We want a wooden pull-along rabbit for children from 12 months, who tow it around the house as they walk. Younger ones will push it by its back or ears, chew it and drop it, and parents wipe it with a damp cloth. It should be pale pink. We print the face on its side afterwards, and the printer needs a flat patch at least 40 mm across. Plan on 10,000 a year. We're a woodworking shop: we can't tool up moulds or dies for this, and it gets put together by hand at the bench.

Leaving the cord aside, keep it within 160 mm long, 160 mm high and 65 mm wide, and under 200 g, so a one-year-old can lift it. It has to clear a 4 mm door strip and stay upright when tilted 20 degrees sideways. A toddler will lean on its back, so allow 150 N there.

It must meet EN 71-1 for under-threes. Anything a child can grip has to stay on at a 90 N pull and a 0.34 N m twist, and nothing small may come loose after drops from 850 mm. Gaps beside the wheels stay under 5 mm, for fingers. The free cord is 800 mm at most, with nothing on its end that could catch and make a noose. No sharp edges anywhere.

The designer's answer:

The hard part of this toy is keeping it whole. Three cases matter: a child pulling at a wheel or the cord with 90 N, a toddler leaning on the back with 150 N, and a fall from 850 mm that may land on an ear. Towing itself is nothing, because the toy weighs under 2 N.

**A flat rabbit**

The printer needs a flat patch, and a small hand needs something to grip. A carved block would give a rounder rabbit, but it costs bench time on every piece and takes up the mass limit. I cut the rabbit from one flat board instead. The head is about 52 mm across, so the 40 mm patch fits.

Solid beech is the obvious wood, but its grain runs one way only. Ears, feet and tail point in different directions, so some of them would have short grain and snap in a drop. MDF has no grain, but it swells and crumbles once a child has chewed through the paint. Void-free birch plywood has crossed plies, so no ear or foot is all short grain, and it crumbles less than MDF when damp. How it takes drops and chewing is still to be tested.

The board is 18 mm thick. The outline covers about 10,500 mm², so the drilled body is about 184 cm³, or 125 g at 0.68 g/cm³. Everything else adds about 40 g. A 24 mm board would take the toy to about 207 g, over the limit. A 12 mm board would leave 1 mm of wood on each side of the 10 mm hole I need for the cord. The outline stays near 145 x 140 mm. Stretched to 160 x 160 mm, it would bring the toy to the 200 g limit with no margin.

A router cuts the outline, which needs no tooling of its own. Inside corners have a 2.2 mm radius, a little over that of a 4 mm cutter. Ear tips have 4 mm and feet 9 mm. Both face edges get a 1 mm round-over, so the board is turned over once. Both axle bores are drilled in one set-up to keep them parallel. Sanding, sealer and pale pink toy paint follow.

**Wheels with nothing to pick at**

Loose wheels on a fixed axle would steer better, but each needs a cap or peg on the outside. That is a small part exactly where a child picks and chews. I let the axle turn in the body and glue a wheel on each end in a blind socket, so the outer faces are closed. The price is that each pair turns as one and skids in bends. At this weight I accept that.

The wheels are 34 mm across. The standard's small-parts cylinder is 31.7 mm in diameter, so even a wheel that was torn off would not fit into it. They are turned from cherry rod with the grain along the axis. The socket wall is then side grain, which glues well, and so is the axle. The 16 mm width is made up of 12 mm of socket, a 1 mm glue well and 3 mm of closed wood. The rims have a 2 mm radius.

The axle is stock 5/16 inch beech dowel, 7.94 mm, used at its bought diameter. It has 0.06 mm of glue play in the 8 mm socket and 0.56 mm of running play in the 8.5 mm bore, so damp or a trace of paint won't bind it. If the whole 150 N lands over one axle, each wheel carries 75 N, acting 14.8 mm outside the resultant of its half of the bore. That gives 75 × 14.8 / 49 = 23 MPa in bending, where beech breaks at around 100 MPa.

A blind socket traps air and glue. Sixteen flutes, 0.4 mm deep and 11 mm long, are knurled into each axle end and vent into a countersink at the socket's mouth. The glue well takes what is pushed ahead. The axle bottoms in both sockets, so its 46.6 mm length sets the side play and nobody at the bench has to judge it.

Between wheel and board sits a bought M8 nylon washer, 1.6 mm thick. It keeps the rim off the paint. With 0.7 mm of play at each washer, the gap beside a wheel is 2.3 mm centred and 3.0 mm at full side play.

**Holding the cord**

A peg jammed in beside the cord would wedge the plies apart and would hold by friction only. A knot holds by its shape, so I want a stopper knot behind something solid, with no opening on the rabbit's side. The hole enters the straight chest at mid-thickness. It has a 10 mm seat, then an 8.5 mm pocket 24 mm long for the knot and its tail. A drilled beech plug, 14 mm long, is glued into the seat against the shoulder, and the knot bears on its inner end. At least 4 mm of board remains on each side of the hole and above the front axle bore.

The cord leaves 30 mm above the floor. A level sideways tug there has to reach about 0.8 of the toy's weight to tip it (24.6 / 30), and on most floors the wheels skid first. At twice the height, half that tug would do it.

The cord is bought 3 mm cotton braid, cut to 710 mm with glued tips, which leaves 650 mm free. With 40 mm in the fist and the hand 350 to 420 mm up, the chest trails 470 to 520 mm behind the hand, clear of the child's heels. The free end is plain, with no bead or loop.

**At the bench**

1. Thread the cord through the plug, knot it, and set the knot with a drop of glue.
2. Push the knot into the chest and glue the plug in flush.
3. Glue one wheel on each axle, add a washer, and pass the axle through the body.
4. Add the second washer, then glue and press on the second wheel until the axle bottoms.

All glue is water-resistant PVA, grade D3. It has to be kept out of the bores, which stay bare, as do the sockets.

**Against the brief**

- Size: met, about 145 x 140 x 54.6 mm.
- Mass: met, about 165 g by calculation, or 170 g with paint.
- Flat patch for the face: met, about 50 mm across the head between the rounded edges.
- Door strip: met. The feet sit 5.5 mm up, less 0.3 mm as the body sinks on its axles.
- Tilt: met, about 26 degrees. The centre of mass is about 48 mm up. The flat tread reaches 24.6 mm from the middle at full side play, and the body rocking in its bores takes off another 1 mm.
- Lean on the back: met by calculation for the axle, at 23 MPa with the load centred. If one wheel takes it all at the outer edge of its tread, 17 mm beyond the board's face at full side play, it is 150 × 17 / 49 = 52 MPa. The wheel's socket is to be tested under that load.
- Pushing by the ears: missed. The front ear reaches about 35 mm ahead of the front axle, so a push down on it tips the toy over.
- 90 N pull: met by calculation for the glue joints when dry. Between the flutes a wheel joint has about 124 mm² of glued land, so 0.73 MPa. The plug has about 413 mm², so 0.22 MPa. I allow 2 MPa. The cord and its knot are to be pull-tested. EN 71-1 soaks glued wooden toys before its pull and twist tests, so soaked samples have to pass both before release.
- 0.34 N m twist: met by calculation for dry glue, 0.69 MPa on the same lands.
- Drops from 850 mm: to be tested, mainly for the ears, for wheels splitting along the grain, and for the glue.
- Finger gap: met, 3.0 mm at full side play, and under 4 mm with the body rocked in its bores.
- Cord: met, 650 mm with a plain end.
- Edges: met, 1 mm radius on the body and 2 mm on the wheels. The rims of the cord hole and the axle bores are left square, but the flush plug fills the first and the washers cover the others.
- Making: no part needs a mould or die. The bench time for 10,000 a year has yet to be worked out.

The weak spots are my own trade-offs. The wheels and the cord plug hold by glue alone, because a pin would have to show, and a failed joint would free a washer or the plug, which are small parts. So joints need pull tests on samples from production. The bare bores suit a damp cloth but not a bath. The head overhangs the front axle by about 40 mm and the tail overhangs the rear one by about 30 mm, so a push down on the front ear or the tail tips the toy over that end. Younger children push it by the ears and could fall with it, so before release the axles must move apart and the outline must change until the ears and the tail stand between them, still within the 160 mm length, and the mass and the sideways tilt must be worked out again. In that length the 34 mm wheels allow at most 126 mm between the axles, and the ears and tail now span about 140 mm. The model doesn't have these changes yet: its head and tail still overhang the axles.

design.py (build123d, millimetres) builds the pieces and their assembly, and ends with product, the parts list, where each made piece names the folder of its shop programs. Its other words: bodies: what moves as one, the first standing still; joins: how the copies of a body hold; joints: a tree, each at 0 in the pose drawn; rolls: how it runs on the floor; cables: drawn only; order: each copy with the way it comes from, and how far; show: about six seconds of the product at work; along: threaded on before the wire is fixed; yearly: how many are made in a year; spec: the ratings, loads, sizes and flows of such a product.

FILE: design.py
"""Wooden pull-along rabbit: a painted board on two glued wheel sets, towed by a cord."""
from math import radians, tan

from build123d import *


# Body
BOARD = 18  # stock birch plywood, free of voids; its crossed plies carry the ears, and bear a child's chewing
EDGE_R = 1
TIP_R = 4
CORNER_R = 2.2  # inside corners, a little over the 4 mm cutter's radius
FOOT_R = 9
SOLE = 5.5  # the feet above the floor
CHEST_X = -16.5

# Corners of the side view: x from the front axle, height above the floor
CHIN, BROW, NAPE, NECK = (CHEST_X, 36), (-26.5, 88), (3, 89.5), (12.5, 70.5)
FRONT_TIP, EAR_NOTCH, REAR_TIP = (-34.5, 135), (-11.5, 97), (14, 141)
TAIL_TOP, TAIL_ROOT = (86, 75), (101, 59)
FRONT_TOE, FRONT_HEEL, REAR_TOE, REAR_HEEL = (CHEST_X, SOLE), (11, SOLE), (61, SOLE), (84, SOLE)

# From corner to corner, each curve is a run of tangent arcs
CURVES = [
    [CHIN, (-21, 37.5), (-30.5, 43), (-39.5, 58.5), (-34, 81), BROW],  # face
    [BROW, (-29.5, 97), (-33, 108), FRONT_TIP],  # front ear
    [FRONT_TIP, (-28, 132.5), (-23, 127.5), EAR_NOTCH],
    [EAR_NOTCH, (-8.5, 111), (-4.5, 125.5), REAR_TIP],  # rear ear
    [REAR_TIP, (14.5, 126.5), (12.5, 114.5), NAPE],
    [NAPE, (8, 83.5), NECK],  # back of the head
    [NECK, (30, 78.5), (46, 82.5), TAIL_TOP],  # back
    [TAIL_TOP, (90.5, 77), (95.5, 77.5), (104.5, 66), TAIL_ROOT],  # tail
    [TAIL_ROOT, (100.5, 47), (95.5, 31.5), REAR_HEEL],  # rump
    [REAR_TOE, (58.5, 11), (50.5, 17), (27, 18.5), FRONT_HEEL],  # belly
]
INSIDE_CORNERS = [CHIN, BROW, EAR_NOTCH, NAPE, NECK, TAIL_TOP, TAIL_ROOT]
EAR_TIPS = [FRONT_TIP, REAR_TIP]
FEET = [FRONT_TOE, FRONT_HEEL, REAR_TOE, REAR_HEEL]

# Wheel sets
WHEEL_D, WHEEL_W, RIM_R = 34, 16, 2
WHEELBASE = 73
AXLE_X, AXLE_Z = (0, WHEELBASE), WHEEL_D / 2
LEAD_IN = 0.3  # chamfer on axle and plug
SOCKET_D, SOCKET_DEPTH = 8, 12
WELL_D, WELL_DEPTH = 6, 1  # takes the glue that the axle pushes ahead
MOUTH_D = 11  # a countersink that keeps squeezed-out glue off the washer
BORE_D = 8.5  # the axle runs dry in the board
WASHER_ID, WASHER_OD, WASHER_T = 8.4, 16, 1.6  # M8 nylon washer
SIDE_PLAY = 0.7  # at each washer, for sheet thickness, paint and damp
WHEEL_Y = BOARD / 2 + WASHER_T + SIDE_PLAY
AXLE_D = 7.94  # stock 5/16 inch dowel rod as it comes, which leaves the socket its glue play
AXLE_L = 2 * (WHEEL_Y + SOCKET_DEPTH)  # it bottoms in both sockets, and so sets the side play
FLUTES, FLUTE_DEPTH, FLUTE_L = 16, 0.4, 11  # pressed into each end, they vent the socket into its countersink

# Cord anchor: a stopper knot in a pocket, behind a drilled plug that is glued in flush against a shoulder
CORD_D, CORD_Z = 3, 30
KNOT_D, KNOT_L, TAIL_L = 8, 10, 10  # an overhand knot and its tail
SEAT_D, PLUG_L = 10, 14
POCKET_D, POCKET_L = 8.5, 24
PLUG_BORE, PLUG_MOUTH_D = 3.5, 5.5
GLUE_PLAY = 0.1
PLUG_D = SEAT_D - GLUE_PLAY
POINT_SLOPE = tan(radians(90 - 118 / 2))  # the seat drill's point leaves the shoulder, and the plug is bevelled to lie on it
SEAT_DEPTH = PLUG_L - POINT_SLOPE * (SEAT_D - POCKET_D) / 2
BEVEL_W = (PLUG_D - POCKET_D) / 2
POCKET_X = CHEST_X + PLUG_L

CORD_PATH = [
    (CHEST_X, 0, CORD_Z), (-26, 0, 31), (-36.5, -0.5, 28), (-45, -0.5, 20), (-48, -3, 14),  # lead
    (-44.5, -7.5, 10), (-37, -9, 10), (-32.5, -11, 7.5), (-33, -16.5, 3.5), (-38, -20, 4), (-42.5, -18, 8.5),  # first short loop
    (-44, -11, 11.5), (-52, -8, 13), (-60, -15.5, 13.5), (-68, -17, 11), (-74.5, -15, 8.5), (-77, -4.5, 4.5), (-73, 0.5, 3.5), (-63, 5, 3.5), (-50.5, -3, 10),  # long loop
    (-41.5, -10, 13.5), (-43, -23.5, 16.5), (-44.5, -26.5, 11.5), (-40, -25, 5.5), (-36, -19, 6), (-38.5, -10.5, 6.5),  # second short loop
    (-45.5, -6.5, 12), (-57, -8.5, 11.5), (-65.5, -12, 9), (-73, -11.5, 6.5), (-77, 0, 1.5), (-71.5, 4.5, 2), (-61.5, 8, 2), (-50.5, -0.5, 8.5),  # long loop behind
    (-42, -9, 12.5), (-43.5, -20, 13.5), (-44.5, -22.5, 9.5), (-40.5, -20.5, 2.5), (-36, -12, 2.5), (-38.5, -7.5, 5),  # short loop behind
    (-47, -6, 9.5), (-56, -5, 10.5), (-64, -7.5, 10), (-70, -7.5, 9.5), (-72.5, 7, 2.5), (-68, 11.5, 2), (-59.5, 13, 2.5), (-51, -3, 11.5),  # long loop behind
    (-42.5, -7.5, 10), (-36, -5, 7.5), (-32, -7, 4.5), (-33.5, -14.5, 2), (-39, -15.5, 2), (-42.5, -11.5, 3),  # short loop behind
    (-41.5, -6, 8.5), (-41.5, -8.5, 14.5), (-43.5, -13, 15), (-46, -15.5, 10.5), (-46, -12, 5), (-44, -6.5, 4.5),  # three turns round the bundle
    (-42.5, -3.5, 9.5), (-43.5, -7.5, 15.5), (-46, -11.5, 15), (-48.5, -13, 11), (-48.5, -10.5, 6.5), (-46, -4.5, 6),
    (-44, -2, 10.5), (-45.5, -7.5, 18), (-48, -11, 17), (-50.5, -12, 12.5), (-50.5, -8.5, 8), (-47.5, -2.5, 6.5),
    (-48, 1.5, 7), (-52.5, 4.5, 8), (-59.5, 1.5, 9.5), (-67, -3, 10.5), (-72, -6, 10),  # free end
]


def body_outline(corner_r=CORNER_R):
    with BuildSketch() as side:
        with BuildLine():
            for first, second, third, *more in CURVES:
                arc = ThreePointArc(first, second, third)
                for point in more:
                    arc = TangentArc(arc @ 1, point, tangent=arc % 1)
            Line(REAR_HEEL, REAR_TOE)
            Polyline(FRONT_HEEL, FRONT_TOE, CHIN)
        make_face()
        for corners, radius in (INSIDE_CORNERS, corner_r), (EAR_TIPS, TIP_R), (FEET, FOOT_R):
            fillet([side.vertices().sort_by_distance(corner)[0] for corner in corners], radius)
    return side.sketch


def make_body():
    with BuildPart() as body:
        extrude(body_outline(), amount=BOARD / 2, both=True)
        fillet(body.faces().filter_by(Plane.XY).edges(), EDGE_R)
        with Locations([(x, AXLE_Z) for x in AXLE_X]):
            Hole(BORE_D / 2)
        with BuildSketch(Plane((CHEST_X, CORD_Z, 0))):  # plug seat, shoulder and knot pocket
            Polygon(
                (-CORNER_R, 0), (PLUG_L + POCKET_L, 0), (PLUG_L + POCKET_L, POCKET_D / 2),
                (PLUG_L, POCKET_D / 2), (SEAT_DEPTH, SEAT_D / 2), (-CORNER_R, SEAT_D / 2), align=None,
            )
        revolve(axis=Axis((0, CORD_Z, 0), (1, 0, 0)), mode=Mode.SUBTRACT)
    return body.part


def make_wheel():
    """The inner face lies on z = 0."""
    with BuildPart() as wheel:
        with BuildSketch():
            Circle(WHEEL_D / 2)
        extrude(amount=WHEEL_W)
        fillet(wheel.edges().filter_by(GeomType.CIRCLE), RIM_R)
        with Locations(Plane.YX):
            CounterSinkHole(SOCKET_D / 2, MOUTH_D / 2, SOCKET_DEPTH, counter_sink_angle=90)
            Hole(WELL_D / 2, SOCKET_DEPTH + WELL_DEPTH)
    return wheel.part


def make_axle():
    with BuildPart() as axle:
        Cylinder(AXLE_D / 2, AXLE_L)
        chamfer(axle.edges().filter_by(GeomType.CIRCLE), LEAD_IN)
        with BuildSketch(Plane.XY.offset(AXLE_L / 2), Plane.YX.offset(AXLE_L / 2)):
            with PolarLocations(AXLE_D / 2, FLUTES):
                RegularPolygon(FLUTE_DEPTH, 4)
        extrude(amount=-FLUTE_L, mode=Mode.SUBTRACT)
    return axle.part


def make_plug():
    """The end that meets the shoulder lies on z = 0; the cord bends over the countersink at the other."""
    with BuildPart() as plug:
        with BuildSketch():
            Circle(PLUG_D / 2)
        extrude(amount=PLUG_L)
        inner_end = plug.faces().sort_by(Axis.Z)[0]
        chamfer(inner_end.edges(), BEVEL_W, BEVEL_W * POINT_SLOPE, reference=inner_end)
        chamfer(plug.edges().sort_by(Axis.Z)[-1], LEAD_IN)
        with Locations((0, 0, PLUG_L)):
            CounterSinkHole(PLUG_BORE / 2, PLUG_MOUTH_D / 2, counter_sink_angle=90)
    return plug.part


def make_washer():
    with BuildPart() as washer:
        with BuildSketch():
            Circle(WASHER_OD / 2)
            Circle(WASHER_ID / 2, mode=Mode.SUBTRACT)
        extrude(amount=WASHER_T)
    return washer.part


def make_knot():
    """The room that the knot and its tail take, from z = 0, where it bears on the plug."""
    with BuildPart() as knot:
        with BuildSketch():
            Circle(KNOT_D / 2)
        extrude(amount=KNOT_L)
        fillet(knot.edges().filter_by(GeomType.CIRCLE), CORD_D / 2)
        with BuildSketch(Plane.XY.offset(KNOT_L)):
            Circle(CORD_D / 2)
        extrude(amount=TAIL_L)
    return knot.part


def on_axles(y):
    """Front near, front far, rear near, rear far; each with its z pointing outward."""
    return [Location((x, side * y, AXLE_Z), (-side * 90, 0, 0)) for x in AXLE_X for side in (-1, 1)]


def cord(steps=200):
    """Straight from the knot through the plug, then one smooth curve; each point with its heading."""
    out, last = (-1, 0, 0), (Vector(CORD_PATH[-1]) - CORD_PATH[-2]).normalized()
    path = Spline(CORD_PATH, tangents=[out, last], tangent_scalars=[1, 1])
    points = [["body", tuple(path @ (i / steps)), tuple(path % (i / steps))] for i in range(steps + 1)]
    return [["body", (POCKET_X + KNOT_L / 2, 0, CORD_Z), out], *points]


def wheel_set(axle, near, far):
    """The steps that fit one axle, with the wheel and washer of each side."""
    return [
        {"group": f"wheel set {axle}", "steps": [
            {"put": [f"Wheel-{far}"]},
            {"put": [f"Axle-{axle}"], "from": [0, -1, 0], "travel": SOCKET_DEPTH + 5},
            {"put": [f"Washer-{far}"], "from": [0, -1, 0], "travel": AXLE_L},
        ]},
        {"put": [f"@wheel set {axle}"], "from": [0, 1, 0], "travel": AXLE_L},
        {"put": [f"Washer-{near}"], "from": [0, -1, 0], "travel": SOCKET_DEPTH + 5},
        {"put": [f"Wheel-{near}"], "from": [0, -1, 0], "travel": SOCKET_DEPTH + 5},
    ]


if __name__ == "__main__":
    wheel, axle, washer = make_wheel(), make_axle(), make_washer()
    assembly = Compound(children=[
        Location((0, 0, 0), (90, 0, 0)) * make_body(),  # Body-1
        *[place * wheel for place in on_axles(WHEEL_Y)],  # Wheel
        *[Location((x, 0, AXLE_Z), (90, 0, 0)) * axle for x in AXLE_X],  # Axle
        *[place * washer for place in on_axles(BOARD / 2 + SIDE_PLAY / 2)],  # Washer
        Location((POCKET_X, 0, CORD_Z), (0, -90, 0)) * make_plug(),  # Cord plug-1
        Location((POCKET_X, 0, CORD_Z), (0, 90, 0)) * make_knot(),  # Cord knot-1
    ])

product = {
    "name": "Wooden pull-along rabbit toy",
    "yearly": 10000,
    "pieces": {
        "Body": {"folder": "body", "material": "plywood", "finish": "#f7e0da paint"},
        "Wheel": {"folder": "wheel", "material": "cherry", "finish": "#f2b888 varnished wood"},
        "Axle": {"folder": "axle", "material": "beech", "finish": "beech"},
        "Cord plug": {"folder": "cord_plug", "material": "beech", "finish": "beech"},
        "Washer": {"bought": "NYLON M8"},
        "Cord knot": {"bought": "braided cotton cord 3 x 710 mm with glued tips, one end tied in a stopper knot", "material": "cotton", "finish": "#eadfd0 fabric", "grams": 3},
    },
    "bodies": {
        "body": ["Body-1", "Cord plug-1", "Cord knot-1"],
        "front wheels": ["Axle-1", "Wheel-1", "Wheel-2", "Washer-1", "Washer-2"],
        "rear wheels": ["Axle-2", "Wheel-3", "Wheel-4", "Washer-3", "Washer-4"],
    },
    "joins": [  # water-resistant PVA, EN 204 D3
        ["Wheel-1", "Axle-1", "glue"], ["Wheel-2", "Axle-1", "glue"],
        ["Wheel-3", "Axle-2", "glue"], ["Wheel-4", "Axle-2", "glue"],
        ["Cord plug-1", "Body-1", "glue"],
        ["Cord knot-1", "Cord plug-1", "glue"],  # a drop sets the knot, so that it cannot work loose
    ],
    "joints": [  # each wheel set also floats sideways by SIDE_PLAY, and the body sinks on it by half the bore's play
        {"name": name, "type": "hinge", "on": "body", "moves": name, "at": [x, 0, AXLE_Z], "axis": [0, 1, 0]}
        for name, x in zip(("front wheels", "rear wheels"), AXLE_X)
    ],
    "rolls": {"along": [-1, 0, 0], "wheels": [["front wheels", "Wheel-1"], ["rear wheels", "Wheel-3"]]},
    "cables": [{"d": CORD_D, "finish": "#eadfd0 fabric", "through": cord()}],
    "order": [
        {"put": ["Body-1"]},
        {"group": "cord", "steps": [
            {"put": ["Cord plug-1"]},
            {"put": ["Cord knot-1"], "from": [1, 0, 0], "travel": PLUG_L},  # the cord's stiff tip goes through the plug, and is knotted behind it
        ]},
        {"put": ["@cord"], "from": [-1, 0, 0], "travel": 2 * (PLUG_L + POCKET_L)},
        *wheel_set(1, near=1, far=2),
        *wheel_set(2, near=3, far=4),
    ],
    "show": [{"move": {"roll": 220}, "seconds": 3.5}, {"move": {"roll": 0}, "seconds": 2.5}],
    "spec": {
        "size": [145, 2 * (WHEEL_Y + WHEEL_W), 140],
        "grams": 170,
        "drop_mm": 850,
        "loads": [
            {"on": "Body-1", "newtons": 150, "way": [0, 0, -1], "at": [46, 0, 82.5]},  # a toddler leans on its back
            {"on": "Cord knot-1", "newtons": 90, "way": [-1, 0, 0]},  # EN 71-1 pull tests
            {"on": "Cord plug-1", "newtons": 90, "way": [-1, 0, 0]},
            {"on": "Wheel-1", "newtons": 90, "way": [0, -1, 0]},
            {"joint": "front wheels", "newton_metres": 0.34},  # and its torque test
        ],
    },
}
